**Kick-off memo: whipped cream dispenser**

Restaurant and café kitchens want a hand-held whipped cream dispenser that makes fresh cream at the counter. The cook pours in liquid cream, adds gas from a charger, shakes, turns the dispenser over and pipes with one hand. We plan for 50,000 a year.

**Capacity and size**
- 0.5 litre of liquid cream, with at least 0.1 litre left free for gas and shaking.
- At most 320 mm high and 150 mm across everything, for a fridge shelf. The bottle is at most 90 mm in diameter.
- Under 1 kg with a charger fitted and no cream.

**Charger**
- It takes one standard 8 g nitrous oxide charger: 66 mm long, 17.8 mm body, 8.7 mm neck, 60 bar. Its cap can need 400 N to pierce.
- Charging takes at most 2.5 N·m by hand and lets no gas out past the hand. The empty charger can come off while the bottle is under pressure.

**Loads**
- Pressure is 14 bar in use, with short peaks of 30 bar on charging. There is no lasting change of shape at 30 bar and no burst below 90 bar.
- Piping at 14 bar takes at most 50 N at the middle of the grip.
- The control survives a 150 N squeeze anywhere along it. The nozzle survives a 50 N sideways knock.

**Use and cleaning**
- It pipes ridged rosettes.
- The filling opening is at least 35 mm wide.
- Everything that touches cream is food-safe and bears a commercial dishwasher. The cream's way out comes apart without tools.
- If someone opens it too early, the gas must escape while the closure still holds.

The designer's answer:

**What gas, hand and charger ask**

The closure seals at about 45.4 mm diameter. At 30 bar it carries 3 N/mm² × 1,619 mm² = 4.9 kN, and at 14 bar 2.3 kN. The charger brings 400 N along its own axis. The hand may spend only 50 N on the valve. The cream side has to open up for washing, so its seals must be easy to reach.

**Two valves and a lever over one neck**

1. **Outlet and inlet lean 30° to either side of upright.** Their axes cross inside the head, so both valves reach the bottle through one neck while the nozzle and charger holder spread apart outside.
   - Parallel upright axes lose. With 15 mm for fingers between a 30 mm holder and an 18 mm nozzle, the axes stand 39 mm apart. Valve pads of 15 and 11 mm then span 52 mm, and the head's ceiling is 40 mm.
   - A level holder beside the head loses too. It starts outside the head's 31 mm radius, so the charger alone ends 97 mm from the axis. With the lever reaching 60 mm the other way, that makes 157 mm against 150.

2. **The head screws on with an M48 × 2 thread.** This leaves a 41.5 mm mouth. The thread engages over 7 mm, or 3.5 turns, and the neck's rim squeezes a 3.5 mm silicone gasket by 0.7 mm (20%). A 3 mm notch crosses the head's thread. The gasket lets go after about a third of a turn, and the head comes off only after 4.4, so leftover gas leaves first.

**A bottle that holds 30 bar and stands flat**

3. **The shell is 304 sheet, 1.2 mm thick and 80 mm across.** Hoop stress at 30 bar is 3 × 38.8 / 1.2 = 97 MPa. Bare aluminium would suffer in dishwasher detergent. The flank tapers upward because the squeezed lever's tip comes to 44 mm from the axis. The taper leaves 12 mm there, and a straight 80 mm bottle would leave 4.

4. **The base is domed inward by 11 mm, in 2 mm sheet.** A flat 2 mm disc would see about 0.75 × 3 × (38/2)² = 810 MPa. The shell is drawn shoulder first and open at the bottom, so the base is welded on. Necking a one-piece can would avoid the seam but needs a necking press. The seam lies 14 mm up, clear of the heel's bend, and the base's rim tapers to 1.2 mm so that no ledge catches cream.

**Letting the cream out with one hand**

5. **The outlet valve opens inward, so pressure helps to shut it.** It seals at about 10 mm diameter. At 14 bar that gives 110 N, plus 17 N from the return spring. A valve that opens outward would need a spring above 236 N to hold 30 bar. With the bottle nearly empty, the hand would fight that spring with 62 N.

6. **A cast 304 lever presses the valve through two cams of 12 mm radius.** The cams work 13.9 mm from the pivot, and the hand's lever arm at the middle of the grip is about 53 mm. Opening takes 127 × 13.9 / 53 = 33 N. At full stroke the arm grows to 16.4 mm and the spring to 23 N, so the force is at most 41 N. The stroke is 2.5 mm and the lever swings 9.4°.

7. **An acetal spring cap lies between cams and valve.** Its skirt slides in the head and takes the cams' side drag. It also keeps the spring and thrust ring in place while the stem is out.

8. **The stem enters from inside and the nozzle screws onto it.** Its 13 mm foot can't pass the 12 mm seat. A hexagon stops it turning while the nozzle is undone by hand. Five V-notches in the nozzle's end shape the rosette.

**Letting the gas in**

9. **The holder's M22 × 1.5 thread drives the charger onto a hollow pin.** At a friction of 0.3 the thread takes about 1.55 N·m for 400 N, and the charger's end 0.3. The neck passes the neck seal's bead 0.6 mm before it meets the pin. Travel ends with the neck on a steel anvil, so the seal carries none of the piercing force.

10. **The check valve is a silicone sleeve stretched over a 1 mm side hole.** Gas lifts it, and bottle pressure presses it shut. It stands in the open, where it can be rinsed and pulled off.

**Making 50,000 a year**

- Shell, base and holder cup: drawn 304 sheet, with bend radii to suit. The base is not annealed after drawing, because its heel needs the cold work.
- Neck ring and holder collar: turned from 304 tube, with threads clear of the welds.
- Head and lever: investment-cast 304. The volume carries the wax dies. The head's bosses are cast solid and bored; the lever is open on one side for its die.
- Nozzle: metal injection moulding, which forms bulb and notches together round a straight core.
- Stem, valve body and retaining ring: turned 303, which cuts freely. The piercing pin is turned 420, hardened and ground.
- Pivot pin: cold-headed. Thrust ring: stamped. Return spring: coiled.
- Spring cap, grip band and holder sleeve: injection-moulded. Gasket, seat seal, neck seal and check sleeve: compression-moulded, with partings away from the sealing faces.
- Bought: three O-rings and the charger.

**Putting it together**

1. Weld the neck ring into the shell and dress it inside while the bottom is open. Weld on the base, grind the seam, brush and passivate.
2. Press the piercing pin into the valve body; add its O-ring and check sleeve.
3. Put the valve body and neck seal into the head and screw in the retaining ring, which clamps the valve body.
4. Lay in spring, thrust ring and spring cap. Set the lever over them and rivet the pivot pin.
5. Fit the stem's seals, push it through from inside and screw on the nozzle.
6. Stretch on the grip band, spring in the gasket and screw the head onto the bottle. Proof-test every bottle.
7. Weld cup to collar and mould the sleeve over them. In use, drop in a charger and screw the holder on.

**Against the brief**

- Capacity: met; about 0.66 litre to the brim.
- Height: met; 177 + 119.3 cos 30° + 6.5 sin 30° = 284 mm.
- Width and bottle diameter: met; 131 mm and 80 mm.
- Mass: **missed.** I aimed at 960 g; the estimate is about 1.06 kg. The nozzle's bulb is 18 mm across, the head's upper rim 1.7 mm high and its skirt 2.5 mm thick above the thread, where the closure's 4.9 kN makes about 12 MPa. A 20.5 mm bulb, a 2.5 mm rim and a skirt 0.75 mm thicker would add 34 g. More than 60 g must come off before release, first from the solid-cast bosses, which can't spare it all, then from the thick ring above the gasket, which has to stay stiff under the 4.9 kN, and from the bottle's spare room. The model doesn't have these cuts yet.
- Charger fit: met; 1.4 mm of clearance in the cup.
- Charging torque: about 2 N·m, to be tested with wet hands.
- No gas lost, and charger removable under pressure: provided for by the neck seal and check sleeve; to be tested.
- 30 bar without lasting change: to be tested. The shell has margin, but I estimate 290 MPa at the base's heel, above annealed 304's yield. It relies on cold work, hence the proof test. The drawn heel's yield must be measured before release; if it doesn't clear 290 MPa, the base needs thicker sheet.
- 90 bar without burst: to be tested. The shell would see 291 MPa. I expect the dome to turn outward at 70 to 80 bar without tearing. That stays open until a calculation shows that heel and seam bear the snap; otherwise the dome must be made stiffer.
- Piping force: 33 to 41 N before friction; to be tested.
- 150 N squeeze: to be tested. At the tip it bends the handle's root to 150 × 54 / (22 × 4.2² / 6) = 125 MPa, which 304 bears. The cams then press the acetal cap with about 40 MPa, which is the weaker point. If they dent it, their 3 mm flats must grow.
- Nozzle knock: to be tested. If the stem's outer O-ring groove took all the bending, it would see about 190 MPa from a knock at the bulb, with little margin, and 245 MPa from one at the nozzle's end, past annealed 303's yield. The share that the stem's pilot takes has to be worked out first; if it is too small, the groove's 5.6 mm core must be thicker.
- Rosettes: to be tested.
- Opening: met; 41.5 mm.
- Food safety and dishwasher: materials chosen for it; to be tested. Hardened 420 and free-cutting 303 resist corrosion less well than 304. Should they rust, stem and valve body change to 304 and the pin to a more resistant hardened grade.
- Outlet apart without tools: met. The inlet's valve body needs a key, though its wetted end rinses in place.
- Gas escapes first: provided for by about four turns that remain when the gasket lets go; to be tested under pressure, with cream in the notch.

design.py (build123d, millimetres) builds the pieces and their assembly, and ends with product, the parts list, where each made piece names the folder of its shop programs. Its other words: bodies: what moves as one, the first standing still; joins: how the copies of a body hold; joints: a tree, each at 0 in the pose drawn; holds_by: the pair that keeps a setting, or hand, or load; stops: copies that meet at the end of a range; followers: pushed along until they touch; springs: their two ends; order: each copy with the way it comes from, and how far; show: about six seconds of the product at work; comes_out: pulls right out; limbs: a latch, tab or flap that bends as part of its piece; yearly: how many are made in a year; spec: the ratings, loads, sizes and flows of such a product.

FILE: design.py
"""Whipped cream dispenser for a 0.5 litre fill and one 8 g nitrous oxide charger."""
import math

from build123d import *


# Bottle
bottle_d, belly_z, flank_r = 80, 22, 950
shoulder_z, brow_d, brow_r, shoulder_slope, shoulder_r, heel_r = 166, 48, 3.6, 35, 10, 7
bottle_t, base_t, dish_h = 1.2, 2, 11  # the base is domed inward against the pressure
seam_z, seam_taper = 14, 4  # the base is butt-welded on and ground flush, where a necking press would leave one piece
neck_thread, neck_pitch, neck_bore, neck_core_d, neck_relief, neck_nose = 48, 2, 41.5, 45.4, 4.5, 3.5  # M48 x 2 under a plain nose
neck_hole, neck_play = 43.5, 0.2  # the neck ring is centred in the shoulder

# Head: heights count from the apex, where outlet and inlet axes meet
apex_z, splay = 177, 30
skirt_z, band_z0, band_z1, rim_z, dome_z = -10, -8.3, 15.3, 17, 22.7
lower_rim_d, upper_rim_d, band_waist_d, rim_r = 59.6, 62.4, 60.6, 0.6
groove_d, unstretched = 53.5, 0.975  # seat of the band, which is moulded this much of its size
entry_d, entry_z, neck_relief_z, backing_d, backing_z = 48.5, -4.5, 2.5, 45.8, 5.5  # plain entry, thread relief, and the land that backs the gasket
recess_d, gasket_z, ceiling_d, cove_z, ceiling_z, cove_r = 48, 10.5, 40, 16.5, 19.5, 3
vent_d = 3  # notch across the thread that lets gas out before the head comes off
gasket_d, gasket_t, gasket_squeeze, tab_w, tab_l, tab_t = 48.3, 3.5, 0.7, 10, 7, 1.5
lug_w, lug_r, saddle_z, throat_x, throat_r, edge_r = 18, 5.2, 24.3, -1.4, 8, 1
saddle_blend, dome_blend = 3, 1
knuckle_r = 3.1
pivot = Vector(-6, 47.2)

# Outlet: lengths count along its axis from the apex
boss_s, nozzle_s, tip_s = 42.5, 56, 119.3
seat_s, seat_pad_d, seat_d, seat_angle, guide_d, pocket_s, pocket_d = 17, 15, 12, 30, 9, 34.5, 14.5
hex_af, hex_play, hex_s, hex_z = 8, 0.06, 29.5, 11.3  # the hexagon keeps the stem from turning with the nozzle
stroke, ring_s, ring_d, ring_hole, ring_t = 2.5, 45, 12, 7.7, 1.2
cap_d, cap_bore, cap_skirt, cap_t, cap_l, cap_w, cap_hole = 14.3, 12.2, 7.7, 3, 18, 17, 10.3  # spring cap
foot_d, foot_t, foot_edge, waist_d, land_d, stem_d, stem_bore = 13, 2.5, 0.5, 7, 8.8, 8.95, 3.6
seat_seal_z, land_l, waist_z, guide_z, port_z, port_d = 0.6, 0.8, 6.6, 7, 5, 3  # from the face of the stem's foot
seat_seal_d, seat_seal_t, seat_groove_d, seat_seal_fit = 10.6, 2, 5.4, 0.3  # the seat seal lies two thirds deep in its groove
gland_z, gland_d, gland_w, tip_gland_d, tip_gland_w = 8, 6.6, 2, 5.6, 1.6  # O-ring grooves
stem_thread, stem_pitch, stem_tip_l, pilot_d, pilot_l = 7, 0.75, 10.5, 7.25, 2  # M7 x 0.75, and the pilot that takes a knock on the nozzle
spigot_d, socket_d, socket_l, tapped_l, funnel_z = 10, 7.3, 4, 11, 12.5
nozzle_bore, nozzle_draft = 12.2, 0.4  # moulded round a straight core, where a tube former would leave the bulb hollow
tube_d, bulb_d, bulb_s, bulb_r, bulb_blend = 15.5, 18, 103.5, 51, 10
petals, notch_w, notch_l, notch_r, petal_turn = 5, 7, 14.5, 0.3, -6

# Lever: places count from the pivot
lever_w, lever_t, cheek_t, nose_r, lip_angle = 22, 1.9, 1.7, 5.7, 15
top_slope, top_l, knee_r, handle_slope, handle_l, handle_h, handle_tip_r = 18, 37.5, 18, 74.5, 64, 4.6, 10.8
cheek_corner, crook, crook_r, hollow_r = Vector(-24, -17.5), Vector(-34.5, -10.3), 5, 2.5
knee_t = 4.6  # the handle's wall thickens to this at the knee to bear a full grip, so its hollow runs out there
cam_u, cam_r, cam_lead, cam_flat, cam_h = 4.5, 12, 10, 3, 3.3  # the cams roll on the spring cap and lie flat on it at full stroke
knuckle_room_r = 1  # the hollow's fillet shrinks to this inside the nose, where it turns round the lug's cast knuckle
slot_x, slot_l, slot_w = -19.8, 13.9, 11  # slot for the nozzle
lip_play, lever_play = 4, 1.7  # degrees that the lever can rise from the shut valve until it meets the lug, or the nozzle if that is on
pivot_hole, pin_d, pin_head_d, pin_head_h, pin_hollow_d, pin_hollow_l = 3, 2.9, 4, 0.7, 1.8, 1.8

# Inlet: lengths count along its axis from the apex
inlet_d = 22.2
inlet_thread, inlet_pitch, inlet_s, inlet_relief_s, inlet_relief_d, inlet_relief_w = 22, 1.5, 53, 42.5, 19.8, 2.5  # M22 x 1.5
mouth_d, mouth_s, keeper_thread, keeper_tap_s, floor_s, fine_pitch = 17.5, 47.5, 16, 38.3, 36.5, 1  # M16 x 1
exit_s, exit_pad_d, seal_lead_d, seal_lead = 18.5, 11, 10.1, 1.5  # the valve's bore, with a lead-in for its O-ring
flange_d, flange_t, anvil_l, body_bore, body_gland = 14.7, 2, 2, 2.8, 1  # valve body: the charger's neck bottoms on its anvil
teat_d, teat_l, barb_d, barb_l, jet_d, jet_z = 5, 8, 6.2, 1.2, 1, 3.6  # its end stands in the head's hollow, and the gas leaves by a side hole
check_bore, check_t, check_l, check_lift = 4.4, 1.2, 6.2, 20  # check element: a sleeve stretched over that hole
needle_d, needle_bore, needle_l, needle_bevel, hub_d, hub_l, hub_fit = 2, 1, 4.6, 35, 4, 2, 0.04  # piercing pin
seal_d, seal_l, seal_bead_d, seal_bore, seal_bead = 12.5, 6.4, 7.9, 10.4, 0.8  # neck seal: one bead grips the anvil, one the charger's neck
keeper_l, keeper_nose, keeper_nose_d, keeper_bore_l, key_w, key_depth = 8.6, 2, 14.4, 6.7, 2.2, 1  # retaining ring, which clamps the valve body, and its slot
keeper_hole, keeper_funnel_d = 9.2, 12  # its funnel leads the charger's neck in
charger_d, charger_l, charger_neck_d, charger_neck_l, charger_shoulder_l, charger_t = 17.8, 66, 8.7, 7.5, 19, 0.7  # standard 8 g charger

# Charger holder: heights count from its mouth
holder_l, collar_d0, collar_d1, collar_step = 75.5, 25.8, 26.8, 17
sleeve_d0, sleeve_d1, sleeve_r, sleeve_hole, cup_top = 27.3, 29.8, 3, 14.5, 76.2
cup_t, cup_bore, cup_r, cup_slope = 1.2, 19.2, 6, 15  # the end is a flat cone, which bears on a ring of the charger's dome
collar_bore, lead_d, lead_l, collar_thread_z, sleeve_seat_d = 20.4, 23.2, 14, 24, 25.2
cup_z, collar_l = 28, 31  # the cup is welded into a turned collar under the sleeve, where an ironing press would leave one piece

# Spring: wire, outside diameter, active coils, free length
return_spring = (1, 11.6, 3, 17.5)
# O-rings: bore, cord
stem_seal, nozzle_seal = (6.5, 1.5), (5.5, 1)

# Worked out from the sizes above
neck_l = apex_z + gasket_z - gasket_t + gasket_squeeze - shoulder_z
cap_s = boss_s + stroke
stem_shoulder = ring_s - seat_s
tip_gland_z = stem_shoulder + ring_t + pilot_l
stem_l = stem_shoulder + ring_t + stem_tip_l
nozzle_base_s = ring_s + ring_t
nozzle_l = tip_s - nozzle_base_s
body_top_s = floor_s + flange_t
shank_l = floor_s - exit_s
charger_s = body_top_s + anvil_l
cup_gap = (charger_d / 2 - cup_r + cup_t) * (1 / math.cos(math.radians(cup_slope)) - 1)
holder_s = charger_s + charger_l + cup_gap + cup_t - cup_top
cup_d = cup_bore + 2 * cup_t
cup_socket_d = cup_d + 0.1
OUTLET, INLET = Rot(Y=-splay), Rot(Y=splay)
ON_FLOOR = (Align.CENTER, Align.CENTER, Align.MIN)


def polar(length, angle):
    return Vector(length, 0).rotate(Axis.Z, angle)


def mitre(inset, a, b):
    """How far the corner between lines at slopes a and b moves when both are set down by inset."""
    return polar(inset / math.cos(math.radians(a - b) / 2), (a + b) / 2 - 90)


def on_outlet(u, s):
    """Side view of the place s along the outlet axis and u toward the pivot."""
    return Vector(u, s).rotate(Axis.Z, splay)


def half_section(*points):
    """The face that a round piece is revolved from; a point is (diameter, height)."""
    with BuildSketch(Plane.XZ) as section:
        with BuildLine():
            Polyline([(d / 2, z) for d, z in points], close=True)
        make_face()
    return section.sketch


def corner(builder, point):
    return builder.vertices().sort_by_distance(point)[0]


cam_centre = on_outlet(cam_u, cap_s + cap_t + cam_r) - pivot
cam_rise = cam_centre.dot(on_outlet(0, 1))
swing = math.degrees(math.asin(cam_rise / cam_centre.length) - math.asin((cam_rise - stroke) / cam_centre.length))


def bottle_form(inset=0):
    """The room inside the outer face of the bottle's wall and shoulder, or inside a face that lies further in."""
    r, flank = bottle_d / 2 - inset, flank_r - inset
    brow = Vector(brow_d / 2, shoulder_z) + mitre(inset, 0, -shoulder_slope)
    with BuildPart() as form:
        with BuildSketch(Plane.XZ) as section:
            with BuildLine():
                Polyline(brow, (0, brow.Y), (0, 0), (r, 0), (r, belly_z))
                shoulder = IntersectingLine(brow, polar(1, -shoulder_slope), JernArc((r, belly_z), (0, 1), flank, 15, mode=Mode.PRIVATE)) @ 1
                RadiusArc((r, belly_z), shoulder, -flank)
            make_face()
            fillet(corner(section, shoulder), shoulder_r - inset)
            fillet(corner(section, brow), brow_r - inset)
        revolve(axis=Axis.Z)
    return form.part


def make_bottle():
    with BuildPart() as bottle:
        add(bottle_form())
        add(bottle_form(bottle_t), mode=Mode.SUBTRACT)
        split(bisect_by=Plane.XY.offset(seam_z))
        Hole(neck_hole / 2)
    return bottle.part


def base_form(inset=0, top=seam_z):
    """The room inside the outer face of the base, or inside a face that lies further in."""
    r, heel = bottle_d / 2 - inset, Vector(bottle_d / 2 - heel_r, heel_r)
    dish_r = (heel.X**2 + dish_h**2) / (2 * dish_h) - heel_r
    foot = heel + (Vector(0, dish_h - dish_r) - heel).normalized() * (heel_r - inset)
    with BuildPart() as form:
        with BuildSketch(Plane.XZ):
            with BuildLine():
                Polyline((r, heel_r), (r, top), (0, top), (0, dish_h + inset))
                TangentArc((0, dish_h + inset), foot, tangent=(1, 0))
                TangentArc((r, heel_r), foot, tangent=(0, -1))
            make_face()
        revolve(axis=Axis.Z)
    return form.part


base_rim = [(bottle_d - 2 * bottle_t, seam_z), (bottle_d - 2 * base_t, seam_z - seam_taper)]


def make_bottle_base():
    with BuildPart() as base:
        add(base_form())
        add(base_form(base_t, belly_z), mode=Mode.SUBTRACT)
        revolve(half_section(*base_rim, (bottle_d - 3 * base_t, seam_z)), Axis.Z, mode=Mode.SUBTRACT)  # tapers to the wall's thickness, so that no ledge is left
    return base.part


neck_thread_l = neck_l - neck_nose
neck_outline = [(neck_hole - neck_play, -bottle_t), (neck_hole - neck_play, 0), (neck_core_d, 0), (neck_core_d, neck_relief), (neck_thread, neck_relief),
                (neck_thread, neck_thread_l - (neck_thread - neck_core_d) / 2), (neck_core_d, neck_thread_l), (neck_core_d, neck_l - 0.2), (neck_core_d - 0.4, neck_l)]
neck_inside = [(neck_bore + 0.4, neck_l), (neck_bore, neck_l - 0.2), (neck_bore, -bottle_t)]


def make_neck_ring():
    with BuildPart() as ring:
        revolve(half_section(*neck_outline, *neck_inside), Axis.Z)
    return ring.part


def head_lug():
    """Outlet boss, pivot lug and the saddle that runs on to the inlet boss."""
    ledge, throat = lip_angle - lip_play, Vector(throat_x, saddle_z + throat_r)
    span = throat - pivot
    under_nose = math.degrees(math.atan2(span.Y, span.X) + math.acos((lug_r + throat_r) / span.length))
    root, top, far = on_outlet(-lug_w / 2, seat_s), on_outlet(-lug_w / 2, boss_s), Vector(lug_w / 2, saddle_z)
    heel = on_outlet(pivot.dot(on_outlet(1, 0)) - knuckle_r, boss_s)
    with BuildPart() as lug:
        with BuildSketch(Plane.XZ) as side:
            with BuildLine():
                Polyline(throat + polar(throat_r, 270), far, (far.X, root.Y), root, top, heel, pivot + polar(knuckle_r, 180 + splay))
                ThreePointArc(pivot + polar(knuckle_r, 180 + splay), pivot + polar(knuckle_r, 90), pivot + polar(knuckle_r, ledge))
                Line(pivot + polar(knuckle_r, ledge), pivot + polar(lug_r, ledge))
                RadiusArc(pivot + polar(lug_r, ledge), pivot + polar(lug_r, under_nose), lug_r)
                Line(pivot + polar(lug_r, under_nose), throat + polar(throat_r, 180 + under_nose))
                RadiusArc(throat + polar(throat_r, 180 + under_nose), throat + polar(throat_r, 270), -throat_r)
            make_face()
            fillet(corner(side, pivot + polar(lug_r, ledge)), edge_r + 0.1)
            fillet([corner(side, pivot + polar(knuckle_r, ledge)), corner(side, heel)], 0.4)
        extrude(amount=lug_w / 2, both=True)
        fillet(lug.edges().filter_by(Axis((0, 0, 0), (OUTLET * Pos(Z=1)).position)).sort_by(SortBy.LENGTH)[-2:], lug_w / 2 - 0.01)
        fillet([lug.edges().sort_by_distance((throat_x - throat_r, y, throat.Y))[0] for y in (-lug_w / 2, lug_w / 2)], edge_r)
    return lug.part


def head_casting():
    """The head's outside and ceiling, before its bores and threads are cut."""
    with BuildPart() as head:
        add(head_lug())
        with Locations(INLET * Pos(Z=seat_s)):
            Cylinder(inlet_d / 2, inlet_s - seat_s, align=ON_FLOOR)
        fillet(head.edges(Select.NEW).filter_by(GeomType.ELLIPSE), saddle_blend)
        with BuildSketch(Plane.XZ) as section:
            with BuildLine():
                Polyline((0, dome_z), (0, skirt_z), (lower_rim_d / 2, skirt_z), (lower_rim_d / 2, band_z0), (groove_d / 2, band_z0),
                         (groove_d / 2, band_z1), (upper_rim_d / 2, band_z1), (upper_rim_d / 2, rim_z))
                TangentArc((0, dome_z), (upper_rim_d / 2, rim_z), tangent=(1, 0))
            make_face()
            fillet([corner(section, p) for p in ((lower_rim_d / 2, skirt_z), (groove_d / 2, band_z0), (groove_d / 2, band_z1), (upper_rim_d / 2, rim_z))], rim_r)
        revolve(axis=Axis.Z)
        fillet(head.edges(Select.NEW), dome_blend)
        add(head_room(), mode=Mode.SUBTRACT)
    return head.part


def head_room():
    """The hollow under the ceiling, with a pad for each valve and the vent notch."""
    with BuildPart() as room:
        with BuildSketch(Plane.XZ) as section:
            with BuildLine():
                Polyline((0, ceiling_z), (0, skirt_z), (ceiling_d / 2, skirt_z), (ceiling_d / 2, cove_z))
                TangentArc((0, ceiling_z), (ceiling_d / 2, cove_z), tangent=(1, 0))
            make_face()
            fillet(corner(section, (ceiling_d / 2, cove_z)), cove_r)
        revolve(axis=Axis.Z)
        for axis, s, d in ((OUTLET, seat_s, seat_pad_d), (INLET, exit_s, exit_pad_d)):
            with Locations(axis * Pos(Z=s)):
                Cone(d / 2, d / 2 + 6, 10, align=ON_FLOOR, mode=Mode.SUBTRACT)
        with Locations((0, -neck_thread / 2, skirt_z)):
            Cylinder(vent_d / 2, neck_relief_z + 1 - skirt_z, align=ON_FLOOR)
    return room.part


seat_depth = (seat_d - guide_d) / 2 / math.tan(math.radians(seat_angle))
recess_z = gasket_z - gasket_t
inlet_bores = [(mouth_d, mouth_s), (keeper_thread, keeper_tap_s), (keeper_thread - fine_pitch, floor_s), (guide_d, exit_s - 1)]


def make_head():
    with BuildPart() as head:
        add(head_casting())
        # entry, neck thread and its relief, backing land and gasket recess
        revolve(half_section((0, skirt_z), (entry_d + 1, skirt_z), (entry_d, skirt_z + 0.5), (entry_d, entry_z), (neck_thread, entry_z + 0.25),
                             (neck_thread, neck_relief_z), (entry_d, neck_relief_z), (entry_d, backing_z), (backing_d, backing_z), (backing_d, recess_z),
                             (recess_d, recess_z), (recess_d, gasket_z), (ceiling_d, gasket_z), (ceiling_d, recess_z), (0, recess_z)), Axis.Z, mode=Mode.SUBTRACT)
        # outlet: spot face, conical seat, guide bore, hexagon and spring pocket
        with Locations(OUTLET):
            add(outlet_bore(), mode=Mode.SUBTRACT)
        # inlet: the holder's thread with its relief, and the stepped bore for the valve
        with Locations(INLET):
            add(inlet_cut(), mode=Mode.SUBTRACT)
        for d, s in inlet_bores:
            with Locations(INLET * Pos(Z=s)):
                Cylinder(d / 2, inlet_s - s, align=ON_FLOOR, mode=Mode.SUBTRACT)
        with Locations(INLET * Pos(Z=floor_s - seal_lead)):
            Cone(guide_d / 2, seal_lead_d / 2, seal_lead, align=ON_FLOOR, mode=Mode.SUBTRACT)
        with Locations(Plane.XZ * Pos(pivot)):
            Hole(pivot_hole / 2, lug_w)
    return head.part


def outlet_bore():
    with BuildPart() as bore:
        revolve(half_section((0, seat_s - 3), (foot_d + 1, seat_s - 3), (foot_d + 1, seat_s), (seat_d, seat_s), (guide_d, seat_s + seat_depth),
                             (guide_d, hex_s), (0, hex_s)), Axis.Z)
        with BuildSketch(Plane.XY.offset(hex_s)):
            RegularPolygon(hex_af / 2, 6, major_radius=False)
        extrude(amount=pocket_s - hex_s)
        with Locations((0, 0, pocket_s)):
            Cylinder(pocket_d / 2, boss_s + 1 - pocket_s, align=ON_FLOOR)
    return bore.part


def inlet_cut():
    relief_top = inlet_relief_s + inlet_relief_w
    with BuildPart() as cut:
        revolve(half_section((inlet_d + 1, inlet_relief_s), (inlet_relief_d, inlet_relief_s), (inlet_relief_d, relief_top), (inlet_thread, relief_top),
                             (inlet_thread, inlet_s - 1), (inlet_thread - 2, inlet_s), (inlet_d + 1, inlet_s)), Axis.Z)
    return cut.part


def make_grip_band():
    h, r = band_z1 - band_z0, groove_d * unstretched / 2
    with BuildPart() as band:
        with BuildSketch(Plane.XZ) as section:
            with BuildLine():
                Polyline((upper_rim_d / 2, h), (r, h), (r, 0), (lower_rim_d / 2, 0))
                ThreePointArc((lower_rim_d / 2, 0), (band_waist_d / 2, h / 2), (upper_rim_d / 2, h))
            make_face()
            fillet(section.vertices().group_by(Axis.X)[0], rim_r)
        revolve(axis=Axis.Z)
    return band.part


def make_head_gasket():
    with BuildPart() as gasket:
        with BuildSketch():
            Circle(gasket_d / 2)
            Circle(ceiling_d / 2, mode=Mode.SUBTRACT)
        extrude(amount=gasket_t)
        with BuildSketch(), Locations((0, ceiling_d / 2 - tab_l / 2 + 2)):
            RectangleRounded(tab_w, tab_l + 4, 3)  # pull tab
        extrude(amount=tab_t)
    return gasket.part


def lever_back(inset):
    """Side view of the lever's back, or of a line further in: its start on the nose, the knee, the tip."""
    knee = polar(nose_r, 90 + top_slope) - polar(top_l, top_slope)
    tip = knee - polar(handle_l - inset, handle_slope) + polar(inset, handle_slope - 90)
    return polar(nose_r - inset, 90 + top_slope), knee + mitre(inset, top_slope, handle_slope), tip


def round_handle(builder, tip, depth, half_w, tip_r, r):
    """Rounds the handle's end, then the edges that run round from its two sides."""
    near = lambda p: [builder.edges().sort_by_distance((p.X, y, p.Y))[0] for y in (-half_w, half_w)]
    across, up = polar(depth, handle_slope - 90), polar(handle_l / 3, handle_slope)
    fillet(near(tip + across / 2), tip_r)
    fillet(near(tip + up), r)


def lever_hollow():
    """The room between the cheeks and in the spoon of the handle."""
    start, knee, tip = lever_back(lever_t)
    knee += polar((knee_t - lever_t) / math.sin(math.radians(handle_slope - top_slope)), top_slope)
    lip, half_w, out = polar(nose_r - lever_t, 0), lever_w / 2 - cheek_t, polar(2 * handle_h, handle_slope - 90)
    with BuildPart() as hollow:
        with BuildSketch(Plane.XZ):
            with BuildLine():
                FilletPolyline(start, knee, tip, radius=knee_r - lever_t)
                Polyline(tip, tip + out, (lip.X, (tip + out).Y), lip)
                RadiusArc(lip, start, lever_t - nose_r)
            make_face()
        extrude(amount=half_w, both=True)
        round_handle(hollow, tip, 2 * handle_h, half_w, handle_tip_r - cheek_t, hollow_r)
    return hollow.part


def knuckle_room():
    """The room inside the lever's nose for the lug's knuckle."""
    with BuildPart() as room:
        Cylinder(nose_r - lever_t, lever_w - 2 * cheek_t, rotation=(90, 0, 0))
        fillet(room.edges().filter_by(GeomType.CIRCLE), knuckle_room_r)
    return room.part


def make_lever():
    start, knee, tip = lever_back(0)
    front, chin = tip + polar(handle_h, handle_slope - 90), polar(nose_r, -55)
    elbow = front + polar((crook - front).dot(polar(1, handle_slope)), handle_slope)
    with BuildPart() as lever:
        with BuildSketch(Plane.XZ) as side:
            with BuildLine():
                FilletPolyline(start, knee, tip, radius=knee_r)
                Polyline(tip, front, elbow, cheek_corner)
                TangentArc(chin, cheek_corner, tangent=polar(1, -145))
                ThreePointArc(chin, (nose_r, 0), start)
            make_face()
            fillet(corner(side, elbow), crook_r)
            fillet(corner(side, cheek_corner), 1.5)
        extrude(amount=lever_w / 2, both=True)
        round_handle(lever, tip, handle_h, lever_w / 2, handle_tip_r, edge_r)
        add(lever_hollow(), mode=Mode.SUBTRACT)
        add(knuckle_room(), mode=Mode.SUBTRACT)
        with BuildSketch(Plane.XZ), Locations(Rot(Z=lip_angle)):
            Rectangle(2 * nose_r, 2 * nose_r, align=(Align.MIN, Align.MAX))
        extrude(amount=lever_w / 2 - cheek_t, both=True, mode=Mode.SUBTRACT)
        low, high = (cam_centre + polar(cam_r, splay - 90 + angle) for angle in (-swing, cam_lead))
        heel = low - polar(cam_flat, splay - swing)
        for side in (1, -1):
            with BuildSketch(Plane.XZ.offset(side * (slot_w / 2 + 0.2))):
                with BuildLine():
                    RadiusArc(low, high, -cam_r)
                    Polyline(high, high + (0, cam_h), heel + (0, cam_h), heel, low)
                make_face()
            extrude(amount=side * (lever_w - slot_w - cheek_t) / 2)
        with BuildSketch(Plane.XY.offset(nose_r)), Locations((slot_x, 0)):
            SlotOverall(slot_l, slot_w)
        extrude(amount=-3 * nose_r, mode=Mode.SUBTRACT)
        with Locations(Plane.XZ):
            Hole(pivot_hole / 2, lever_w)
    return lever.part


def make_pivot_pin():
    """Semi-tubular rivet, with its hollow end rolled over."""
    end = lever_w + pin_head_h
    with BuildPart() as pin:
        revolve(half_section((0, -pin_head_h), (pin_head_d, -pin_head_h), (pin_head_d, 0), (pin_d, 0), (pin_d, lever_w), (pin_head_d, lever_w),
                             (pin_head_d, end), (pin_hollow_d, end), (pin_hollow_d, end - pin_hollow_l), (0, end - pin_hollow_l)), Axis.Z)
        rims = pin.edges().filter_by(GeomType.CIRCLE).group_by(Axis.Z)
        fillet(rims[0] + rims[-1], 0.5)
    return pin.part


land_z = seat_seal_z + seat_seal_t

stem_foot = [(foot_d - 2 * foot_edge, -foot_t), (foot_d, foot_edge - foot_t), (foot_d, 0), (land_d, 0), (land_d, waist_z), (stem_d, guide_z)]
stem_tip = [(stem_d, stem_shoulder - 0.2), (stem_d - 0.4, stem_shoulder), (pilot_d, stem_shoulder), (pilot_d, tip_gland_z),
            (stem_thread, tip_gland_z + tip_gland_w), (stem_thread, stem_l - 0.6), (stem_thread - 1.2, stem_l)]

stem_grooves = [(seat_groove_d, seat_seal_z, land_z), (waist_d, land_z + land_l, waist_z), (gland_d, gland_z, gland_z + gland_w),
                (tip_gland_d, tip_gland_z, tip_gland_z + tip_gland_w)]
stem_bore_z = port_z - 0.3


def make_stem():
    with BuildPart() as stem:
        revolve(half_section((0, -foot_t), *stem_foot, *stem_tip, (stem_bore, stem_l), (stem_bore, stem_bore_z), (0, stem_bore_z - 0.65)), Axis.Z)
        for d, z0, z1 in stem_grooves:
            revolve(half_section((d, z0), (foot_d, z0), (foot_d, z1), (d, z1)), Axis.Z, mode=Mode.SUBTRACT)
        with BuildSketch(Plane.XY.offset(hex_z)):
            Circle(foot_d / 2)
            RegularPolygon((hex_af - hex_play) / 2, 6, major_radius=False, mode=Mode.SUBTRACT)
        extrude(amount=stem_l, mode=Mode.SUBTRACT)
        with Locations(Plane.XZ * Pos(Y=port_z)):
            Hole(port_d / 2, foot_d)
    return stem.part


def make_seat_seal():
    """A flat ring with a rounded rim; it must stretch by three quarters to leave its groove."""
    hole, rim = (seat_groove_d - seat_seal_fit) / 2, (seat_seal_d - seat_seal_t) / 2
    with BuildPart() as seal:
        with BuildSketch(Plane.XZ):
            with BuildLine():
                Polyline((rim, 0), (hole, 0), (hole, seat_seal_t), (rim, seat_seal_t))
                TangentArc((rim, 0), (rim, seat_seal_t), tangent=(1, 0))
            make_face()
        revolve(axis=Axis.Z)
    return seal.part


def make_thrust_ring():
    with BuildPart() as ring:
        Cylinder(ring_d / 2, ring_t, align=ON_FLOOR)
        Hole(ring_hole / 2)
    return ring.part


def make_spring_cap():
    """Slides in the head's pocket and keeps ring and spring centred while the stem is out; its flange lies between the lever's cheeks."""
    with BuildPart() as cap:
        with BuildSketch() as flange:
            Rectangle(cap_l, cap_w)
            fillet(flange.vertices().group_by(Axis.X)[0], cap_d / 2)
            fillet(flange.vertices().group_by(Axis.X)[-1], 1)
        extrude(amount=cap_t, taper=0.5)
        with BuildSketch():
            Circle(cap_d / 2)
        extrude(amount=-cap_skirt, taper=0.5)
        with BuildSketch(Plane.XY.offset(nozzle_base_s - cap_s)):
            Circle(cap_bore / 2)
        extrude(amount=-cap_skirt - cap_t, taper=-0.5, mode=Mode.SUBTRACT)
        Hole(cap_hole / 2)
    return cap.part


crest_z = bulb_s - nozzle_base_s


def make_nozzle():
    shoulder, tube_r = nozzle_s - nozzle_base_s, (tube_d - nozzle_draft) / 2
    neck = (tube_d / 2, crest_z - math.sqrt(bulb_r**2 - (bulb_r - (bulb_d - tube_d) / 2) ** 2))
    tip = (bulb_d / 2 - bulb_r + math.sqrt(bulb_r**2 - (tip_s - bulb_s) ** 2), nozzle_l)
    with BuildPart() as nozzle:
        with BuildSketch(Plane.XZ) as section:
            with BuildLine():
                Polyline(tip, (nozzle_bore / 2, nozzle_l), ((nozzle_bore - nozzle_draft) / 2, funnel_z), (stem_thread / 2, tapped_l), (stem_thread / 2, socket_l),
                         (socket_d / 2, socket_l), (socket_d / 2, 0.6), (socket_d / 2 + 0.2, 0), (spigot_d / 2 - 0.3, 0), (spigot_d / 2 - 0.05, 0.3),
                         (spigot_d / 2, shoulder), (tube_r - 0.6, shoulder), (tube_r, shoulder + 0.6), neck)
                RadiusArc(neck, tip, -bulb_r)
            make_face()
            fillet(corner(section, neck), bulb_blend)
        revolve(axis=Axis.Z)
        for k in range(petals):
            with BuildSketch(Plane.YZ.rotated((0, 0, (k + 0.5) * 360 / petals))) as notch:
                Polygon((0, nozzle_l - notch_l), (notch_w / 2, nozzle_l), (-notch_w / 2, nozzle_l), align=None)
                fillet(notch.vertices().sort_by(Axis.Y)[0], notch_r)
            extrude(amount=bulb_d, mode=Mode.SUBTRACT)
    return nozzle.part


def cup_form(inset=0):
    """The room inside the outer face of the holder's cup, or inside a face that lies further in."""
    r = cup_d / 2 - inset
    with BuildPart() as form:
        with BuildSketch(Plane.XZ) as section:
            with BuildLine():
                crown = JernArc((0, cup_top - inset), (1, 0), cup_r - inset, -cup_slope) @ 1
                edge = (r, crown.Y - (r - crown.X) * math.tan(math.radians(cup_slope)))
                Polyline(crown, edge, (r, cup_z), (0, cup_z), (0, cup_top - inset))
            make_face()
            fillet(corner(section, edge), cup_r - inset)
        revolve(axis=Axis.Z)
    return form.part


def make_holder_cup():
    with BuildPart() as cup:
        add(cup_form())
        add(cup_form(cup_t), mode=Mode.SUBTRACT)
    return cup.part


collar_outline = [(collar_d0 - 0.6, 0), (collar_d0, 0.3), (collar_d1, collar_step), (sleeve_seat_d, collar_step), (sleeve_seat_d, collar_l)]


def make_holder_collar():
    with BuildPart() as collar:
        revolve(half_section(*collar_outline, (cup_socket_d, collar_l), (cup_socket_d, cup_z), (collar_bore, cup_z), (collar_bore, collar_thread_z),
                             (inlet_thread, collar_thread_z), (inlet_thread, lead_l), (lead_d, lead_l), (lead_d, 0)), Axis.Z)
    return collar.part


def make_holder_sleeve():
    with BuildPart() as sleeve:
        with Locations((0, 0, collar_step)):
            Cone(sleeve_d0 / 2, sleeve_d1 / 2, holder_l - collar_step, align=ON_FLOOR)
        fillet(sleeve.edges().sort_by(Axis.Z)[-1], sleeve_r)
        add(cup_form(), mode=Mode.SUBTRACT)
        Cylinder(sleeve_seat_d / 2, collar_l, align=ON_FLOOR, mode=Mode.SUBTRACT)
        with Locations((0, 0, holder_l)):
            Hole(sleeve_hole / 2, cup_r)
    return sleeve.part


body_tip_z, body_gland_z, anvil_z = -shank_l - teat_l, body_gland - shank_l, flange_t + anvil_l
body_outline = [(teat_d, body_tip_z), (barb_d, body_tip_z + barb_l - 0.3), (barb_d, -shank_l), (stem_d, -shank_l), (stem_d, 0), (flange_d, 0), (flange_d, flange_t)]
body_anvil = [(charger_neck_d, flange_t), (charger_neck_d, anvil_z - 0.2), (charger_neck_d - 0.4, anvil_z)]
body_grooves = [(teat_d, body_tip_z + barb_l, -shank_l), (gland_d, body_gland_z, body_gland_z + gland_w)]
body_bore_z = -shank_l - jet_z - jet_d / 2


def make_valve_body():
    with BuildPart() as body:
        revolve(half_section((0, body_tip_z), *body_outline, *body_anvil, (hub_d, anvil_z), (hub_d, anvil_z - hub_l), (body_bore, anvil_z - hub_l),
                             (body_bore, body_bore_z), (0, body_bore_z - 0.5)), Axis.Z)
        for d, z0, z1 in body_grooves:
            revolve(half_section((d, z0), (flange_d, z0), (flange_d, z1), (d, z1)), Axis.Z, mode=Mode.SUBTRACT)
        with BuildSketch(Plane.XZ), Locations((0, -shank_l - jet_z)):
            Circle(jet_d / 2)
        extrude(amount=teat_d, mode=Mode.SUBTRACT)
    return body.part


def make_piercing_pin():
    with BuildPart() as pin:
        Cylinder((hub_d + hub_fit) / 2, hub_l, align=ON_FLOOR)
        chamfer(pin.edges().sort_by(Axis.Z)[0], 0.2)
        Cylinder(needle_d / 2, needle_l, align=ON_FLOOR)
        Hole(needle_bore / 2)
        split(bisect_by=Plane((needle_d / 2, 0, needle_l)).rotated((0, -needle_bevel, 0)), keep=Keep.BOTTOM)
    return pin.part


def make_check_element():
    with BuildPart() as sleeve:
        Cylinder(check_bore / 2 + check_t, check_l, align=ON_FLOOR)
        Hole(check_bore / 2)
    return sleeve.part


def make_neck_seal():
    lower = [(seal_d, 0), (seal_bore, 0), (seal_bead_d, seal_bead), (seal_bead_d, 1.5 * seal_bead), (seal_bore, 2.5 * seal_bead)]
    with BuildPart() as seal:
        revolve(half_section(*lower, *((d, seal_l - z) for d, z in reversed(lower))), Axis.Z)
    return seal.part


keeper_outline = [(keeper_nose_d, 0), (keeper_nose_d, keeper_nose - 0.8), (keeper_thread, keeper_nose), (keeper_thread, keeper_l - 0.6), (keeper_thread - 1.2, keeper_l)]


def make_retaining_ring():
    with BuildPart() as ring:
        revolve(half_section(*keeper_outline, (keeper_funnel_d, keeper_l), (keeper_hole, keeper_l - (keeper_funnel_d - keeper_hole) / 2),
                             (keeper_hole, keeper_bore_l), (seal_d, keeper_bore_l), (seal_d, 0)), Axis.Z)
        with Locations((0, 0, keeper_l)):
            Box(2 * keeper_thread, key_w, 2 * key_depth, mode=Mode.SUBTRACT)
    return ring.part


def make_charger():
    """Standard 8 g bulb, with its cap pierced."""
    with BuildPart() as charger:
        for t, mode in ((0, Mode.ADD), (charger_t, Mode.SUBTRACT)):
            r, neck = charger_d / 2 - t, charger_neck_d / 2 - t
            with BuildSketch(Plane.XZ):
                with BuildLine():
                    Polyline((0, charger_l - t), (0, t), (neck, t), (neck, charger_neck_l + t / 2))
                    TangentArc((r, charger_shoulder_l), (neck, charger_neck_l + t / 2), tangent=(0, -1))
                    Line((r, charger_shoulder_l), (r, charger_l - charger_d / 2))
                    RadiusArc((r, charger_l - charger_d / 2), (0, charger_l - t), -r)
                make_face()
            revolve(axis=Axis.Z, mode=mode)
        Hole(needle_d / 2 + 0.1, 2 * charger_t)
    return charger.part


def make_return_spring():
    wire, outer, *_ = return_spring
    with BuildPart() as spring:
        Cylinder(outer / 2, ring_s - pocket_s, align=ON_FLOOR)
        Hole(outer / 2 - wire)
    return spring.part


def o_ring(bore, cord):
    with BuildPart() as ring:
        Torus((bore + cord) / 2, cord / 2)
    return ring.part


HEAD = Pos(Z=apex_z)
PIVOT = HEAD * Pos(pivot.X, 0, pivot.Y)


def outlet(s):
    return HEAD * OUTLET * Pos(Z=s)


def inlet(s):
    return HEAD * INLET * Pos(Z=s)


if __name__ == "__main__":
    assembly = Compound(children=[
        Location() * make_bottle(),  # Bottle-1
        Location() * make_bottle_base(),  # Bottle base-1
        Pos(Z=shoulder_z) * make_neck_ring(),  # Neck ring-1
        HEAD * make_head(),  # Head-1
        HEAD * Pos(Z=band_z0) * make_grip_band(),  # Grip band-1
        HEAD * Pos(Z=gasket_z - gasket_t) * make_head_gasket(),  # Head gasket-1
        PIVOT * make_lever(),  # Lever-1
        PIVOT * Pos(Y=lever_w / 2) * Rot(X=90) * make_pivot_pin(),  # Pivot pin-1
        outlet(seat_s) * make_stem(),  # Stem-1
        outlet(seat_s + seat_seal_z) * make_seat_seal(),  # Seat seal-1
        outlet(seat_s + gland_z + gland_w / 2) * o_ring(*stem_seal),  # Stem seal-1
        outlet(seat_s + tip_gland_z + tip_gland_w / 2) * o_ring(*nozzle_seal),  # Nozzle seal-1
        outlet(pocket_s) * make_return_spring(),  # Return spring-1
        outlet(ring_s) * make_thrust_ring(),  # Thrust ring-1
        outlet(cap_s) * make_spring_cap(),  # Spring cap-1
        outlet(nozzle_base_s) * Rot(Z=petal_turn) * make_nozzle(),  # Nozzle-1
        inlet(exit_s - check_l) * make_check_element(),  # Check element-1
        inlet(floor_s) * make_valve_body(),  # Valve body-1
        inlet(floor_s + body_gland_z + gland_w / 2) * o_ring(*stem_seal),  # Body seal-1
        inlet(charger_s - hub_l) * make_piercing_pin(),  # Piercing pin-1
        inlet(body_top_s) * make_neck_seal(),  # Neck seal-1
        inlet(body_top_s) * make_retaining_ring(),  # Retaining ring-1
        inlet(charger_s) * make_charger(),  # Charger-1
        inlet(holder_s) * make_holder_collar(),  # Holder collar-1
        inlet(holder_s) * make_holder_cup(),  # Holder cup-1
        inlet(holder_s) * make_holder_sleeve(),  # Holder sleeve-1
    ])


def xyz(place):
    return list(place.position)


def thread(male, d, pitch, z0, z1, axis=Location()):
    return {"male": male, "d": d, "pitch": pitch, "from": xyz(axis * Pos(Z=z0)), "to": xyz(axis * Pos(Z=z1))}


def made(folder, material, finish, *threads, **more):
    return {"folder": folder, "material": material, "finish": finish, **({"threads": list(threads)} if threads else {}), **more}


def bought_o_ring(bore, cord):
    return {"bought": f"ORING {bore}x{cord}", "material": NBR}


S304 = "stainless steel 304"
S303, BRUSHED, POLISHED = "stainless steel 303", "brushed stainless steel", "polished stainless steel"
NBR, GREEN, RED = "rubber NBR", "#669a50 rubber", "#b3201c rubber"  # food-grade NBR bears the fat of the cream
OUT, IN = xyz(OUTLET * Pos(Z=1)), xyz(INLET * Pos(Z=1))
OUT_BACK, IN_BACK, UP, DOWN = [-v for v in OUT], [-v for v in IN], [0, 0, 1], [0, 0, -1]

product = {
    "name": "Whipped cream dispenser",
    "yearly": 50000,
    "pieces": {
        "Bottle": made("bottle", S304, BRUSHED),
        "Bottle base": made("bottle_base", S304, BRUSHED),
        "Neck ring": made("neck_ring", S304, "stainless steel", thread(True, neck_thread, neck_pitch, neck_relief, neck_thread_l)),
        "Head": made("head", S304, POLISHED, thread(False, neck_thread, neck_pitch, entry_z, neck_relief_z),
                     thread(True, inlet_thread, inlet_pitch, inlet_relief_s + inlet_relief_w, inlet_s, INLET),
                     thread(False, keeper_thread, fine_pitch, keeper_tap_s, mouth_s, INLET)),
        "Grip band": made("grip_band", "silicone", GREEN),
        "Head gasket": made("head_gasket", "silicone", RED),
        "Lever": made("lever", S304, POLISHED),
        "Pivot pin": made("pivot_pin", S304, POLISHED, set=True),
        "Stem": made("stem", S303, "stainless steel", thread(True, stem_thread, stem_pitch, tip_gland_z + tip_gland_w, stem_l)),
        "Seat seal": made("seat_seal", NBR, "black rubber"),
        "Return spring": made("return_spring", S304, "stainless steel"),
        "Thrust ring": made("thrust_ring", S304, "stainless steel"),
        "Spring cap": made("spring_cap", "acetal (POM)", "white plastic"),
        "Nozzle": made("nozzle", S304, BRUSHED, thread(False, stem_thread, stem_pitch, socket_l, tapped_l)),
        "Check element": made("check_element", "silicone", "white rubber"),
        "Valve body": made("valve_body", S303, "stainless steel"),
        "Piercing pin": made("piercing_pin", "stainless steel 420", "stainless steel"),
        "Neck seal": made("neck_seal", NBR, "#b8741a rubber"),
        "Retaining ring": made("retaining_ring", S303, "stainless steel", thread(True, keeper_thread, fine_pitch, keeper_nose, keeper_l)),
        "Holder collar": made("holder_collar", S304, POLISHED, thread(False, inlet_thread, inlet_pitch, lead_l, collar_thread_z)),
        "Holder cup": made("holder_cup", S304, POLISHED),
        "Holder sleeve": made("holder_sleeve", "silicone", GREEN),
        "Stem seal": bought_o_ring(*stem_seal),
        "Nozzle seal": bought_o_ring(*nozzle_seal),
        "Body seal": bought_o_ring(*stem_seal),
        "Charger": {"bought": "nitrous oxide cream charger 8 g, 66 x 17.8", "material": "steel", "finish": "zinc steel", "grams": 20},  # spent; 28 g when full
    },
    "bodies": {
        "bottle": ["Bottle-1", "Bottle base-1", "Neck ring-1"],
        "head": ["Head-1", "Grip band-1", "Head gasket-1", "Return spring-1", "Check element-1", "Valve body-1", "Body seal-1", "Piercing pin-1",
                 "Neck seal-1", "Retaining ring-1"],
        "lever": ["Lever-1", "Pivot pin-1"],
        "stem": ["Stem-1", "Seat seal-1", "Stem seal-1", "Nozzle seal-1", "Thrust ring-1", "Spring cap-1"],
        "nozzle": ["Nozzle-1"],
        "holder": ["Holder collar-1", "Holder cup-1", "Holder sleeve-1", "Charger-1"],  # the charger only lies in the holder and needn't turn with it
    },
    "joins": [
        ["Neck ring-1", "Bottle-1", "weld"],  # laser-welded right through, and dressed inside while the bottom is still open
        ["Bottle base-1", "Bottle-1", "weld"],  # laser butt weld from outside, in a ring clamp and over backing gas; every bottle is proof-tested
        ["Holder cup-1", "Holder collar-1", "weld"],  # laser fillet weld
        ["Grip band-1", "Head-1", "press"],  # stretched into its groove, and pulls off by hand
        ["Head gasket-1", "Head-1", "press"],  # sprung in behind the thread, and pulls out by its tab
        ["Holder sleeve-1", "Holder cup-1", "overmould"],  # bonded to the primed cup
        ["Holder sleeve-1", "Holder collar-1", "overmould"],  # and keyed to the collar's knurl
        ["Piercing pin-1", "Valve body-1", "press"],  # its hub seats on a shoulder
        ["Pivot pin-1", "Lever-1", "stake"],  # its hollow end is rolled over
    ],
    "joints": [
        {"name": "closure", "type": "screw", "on": "bottle", "moves": "head", "at": xyz(HEAD), "axis": UP, "pitch": neck_pitch, "range": [0, 5400],
         "comes_out": True, "holds_by": ["Head gasket-1", "Neck ring-1"]},  # the thread lets go after 4.4 turns; the rest lifts head and lever clear
        {"name": "lever", "type": "hinge", "on": "head", "moves": "lever", "at": xyz(PIVOT), "axis": [0, -1, 0], "range": [-lever_play, swing]},
        {"name": "valve", "type": "slide", "on": "head", "moves": "stem", "at": xyz(outlet(pocket_s)), "axis": OUT_BACK, "range": [0, stroke]},
        {"name": "nozzle", "type": "screw", "on": "stem", "moves": "nozzle", "at": xyz(outlet(nozzle_base_s)), "axis": OUT, "pitch": stem_pitch,
         "range": [0, 5400], "comes_out": True},
        {"name": "pierce", "type": "screw", "on": "head", "moves": "holder", "at": xyz(inlet(inlet_s)), "axis": IN, "pitch": inlet_pitch,
         "range": [0, 1800], "comes_out": True},
    ],
    "limbs": [  # the gas swells the sleeve off the side hole
        {"name": "check", "of": "Check element-1", "box": [[-teat_d, -teat_d, -1], [teat_d, -jet_d, check_l - 1]],
         "at": xyz(inlet(exit_s - 1) * Pos(Y=-teat_d / 2)), "axis": xyz(INLET * Pos(X=-1)), "range": [0, check_lift]}],
    "stops": [
        {"joint": "lever", "at": -lever_play, "between": ["Lever-1", "Nozzle-1"]},
        {"joint": "closure", "at": 0, "between": ["Head gasket-1", "Neck ring-1"]},  # a soft stop, at hand tightness
        {"joint": "pierce", "at": 0, "between": ["Charger-1", "Valve body-1"]},
        {"joint": "nozzle", "at": 0, "between": ["Nozzle-1", "Thrust ring-1"]},
        {"joint": "valve", "at": 0, "between": ["Stem-1", "Head-1"]},
        {"joint": "valve", "at": stroke, "between": ["Spring cap-1", "Head-1"]},
    ],
    "followers": [{"joint": "valve", "between": ["Spring cap-1", "Lever-1"], "toward": -1}],
    "springs": [{"copy": "Return spring-1", "from": ["head", xyz(outlet(pocket_s))], "to": ["stem", xyz(outlet(ring_s))]}],
    "order": [
        {"put": ["Bottle-1"]},
        {"put": ["Neck ring-1"], "from": UP, "travel": 20},
        {"put": ["Bottle base-1"], "from": DOWN, "travel": 20},
        {"group": "inlet valve", "steps": [
            {"put": ["Valve body-1"]},
            {"put": ["Piercing pin-1"], "from": IN, "travel": 10},
            {"put": ["Body seal-1"], "from": IN_BACK, "travel": 14},
            {"put": ["Check element-1"], "from": IN_BACK, "travel": 12}]},
        {"group": "stem", "steps": [
            {"put": ["Stem-1"]},
            {"put": ["Seat seal-1"], "from": OUT, "travel": 45},
            {"put": ["Stem seal-1"], "from": OUT, "travel": 35},
            {"put": ["Nozzle seal-1"], "from": OUT, "travel": 15}]},
        {"group": "head", "steps": [
            {"put": ["Head-1"]},
            {"put": ["@inlet valve"], "from": IN, "travel": 45},
            {"put": ["Neck seal-1"], "from": IN, "travel": 25},
            {"put": ["Retaining ring-1"], "from": IN, "travel": 25},
            {"put": ["Return spring-1"], "from": OUT, "travel": 25},
            {"put": ["Thrust ring-1"], "from": OUT, "travel": 20},
            {"put": ["Spring cap-1"], "from": OUT, "travel": 20},
            {"put": ["Lever-1"], "from": xyz(Rot(Y=-lip_angle) * Pos(Z=1)), "travel": 80},
            {"put": ["Pivot pin-1"], "from": [0, 1, 0], "travel": 30},
            {"put": ["@stem"], "from": OUT_BACK, "travel": 80},
            {"put": ["Nozzle-1"], "from": OUT, "travel": 20},
            {"put": ["Grip band-1"], "from": DOWN, "travel": 30},
            {"put": ["Head gasket-1"], "from": DOWN, "travel": 30}]},
        {"put": ["@head"], "from": UP, "travel": 40},
        {"group": "holder", "steps": [
            {"put": ["Holder collar-1"]},
            {"put": ["Holder cup-1"], "from": IN, "travel": 10},
            {"put": ["Holder sleeve-1"], "from": IN, "travel": 65},
            {"put": ["Charger-1"], "from": IN_BACK, "travel": 80}]},
        {"put": ["@holder"], "from": IN, "travel": 30},
    ],
    "show": [
        {"move": {"pierce": 1080}, "seconds": 1},
        {"move": {"pierce": 0}, "seconds": 1.5},
        {"move": {"check": check_lift}, "seconds": 0.3},
        {"move": {"check": 0}, "seconds": 0.3},
        {"move": {"lever": swing}, "seconds": 0.8},
        {"move": {"lever": 0}, "seconds": 0.6},
        {"move": {"lever": swing}, "seconds": 0.8},
        {"move": {"lever": 0}, "seconds": 0.6},
    ],
    "spec": {
        "size": [None, bottle_d, 280],
        "grams": 960,
        "loads": [
            {"in": "Bottle-1", "bar": 30},  # on charging; 14 bar once the gas has dissolved
            {"joint": "lever", "newtons": 150},
            {"on": "Holder cup-1", "newtons": 400, "way": IN, "at": xyz(inlet(holder_s + cup_top))},
            {"on": "Nozzle-1", "newtons": 50, "way": [0, 1, 0], "at": xyz(outlet(bulb_s))},
        ],
        "work": [{"drive": "lever", "by": "hand", "out": "valve", "travel": stroke, "newtons": 250}],  # at 30 bar; 130 N at 14 bar
        "flows": [
            {"of": "cream", "bar": 30, "in": xyz(HEAD), "out": xyz(outlet(bulb_s)), "open": {"lever": swing}, "shut": {"lever": 0}, "bore": 3},
            {"of": "nitrous oxide gas", "bar": 60, "in": xyz(inlet(charger_s + charger_l / 2)), "out": xyz(HEAD), "open": {"check": check_lift},
             "shut": {"check": 0}, "bore": 0.8},
        ],
    },
}
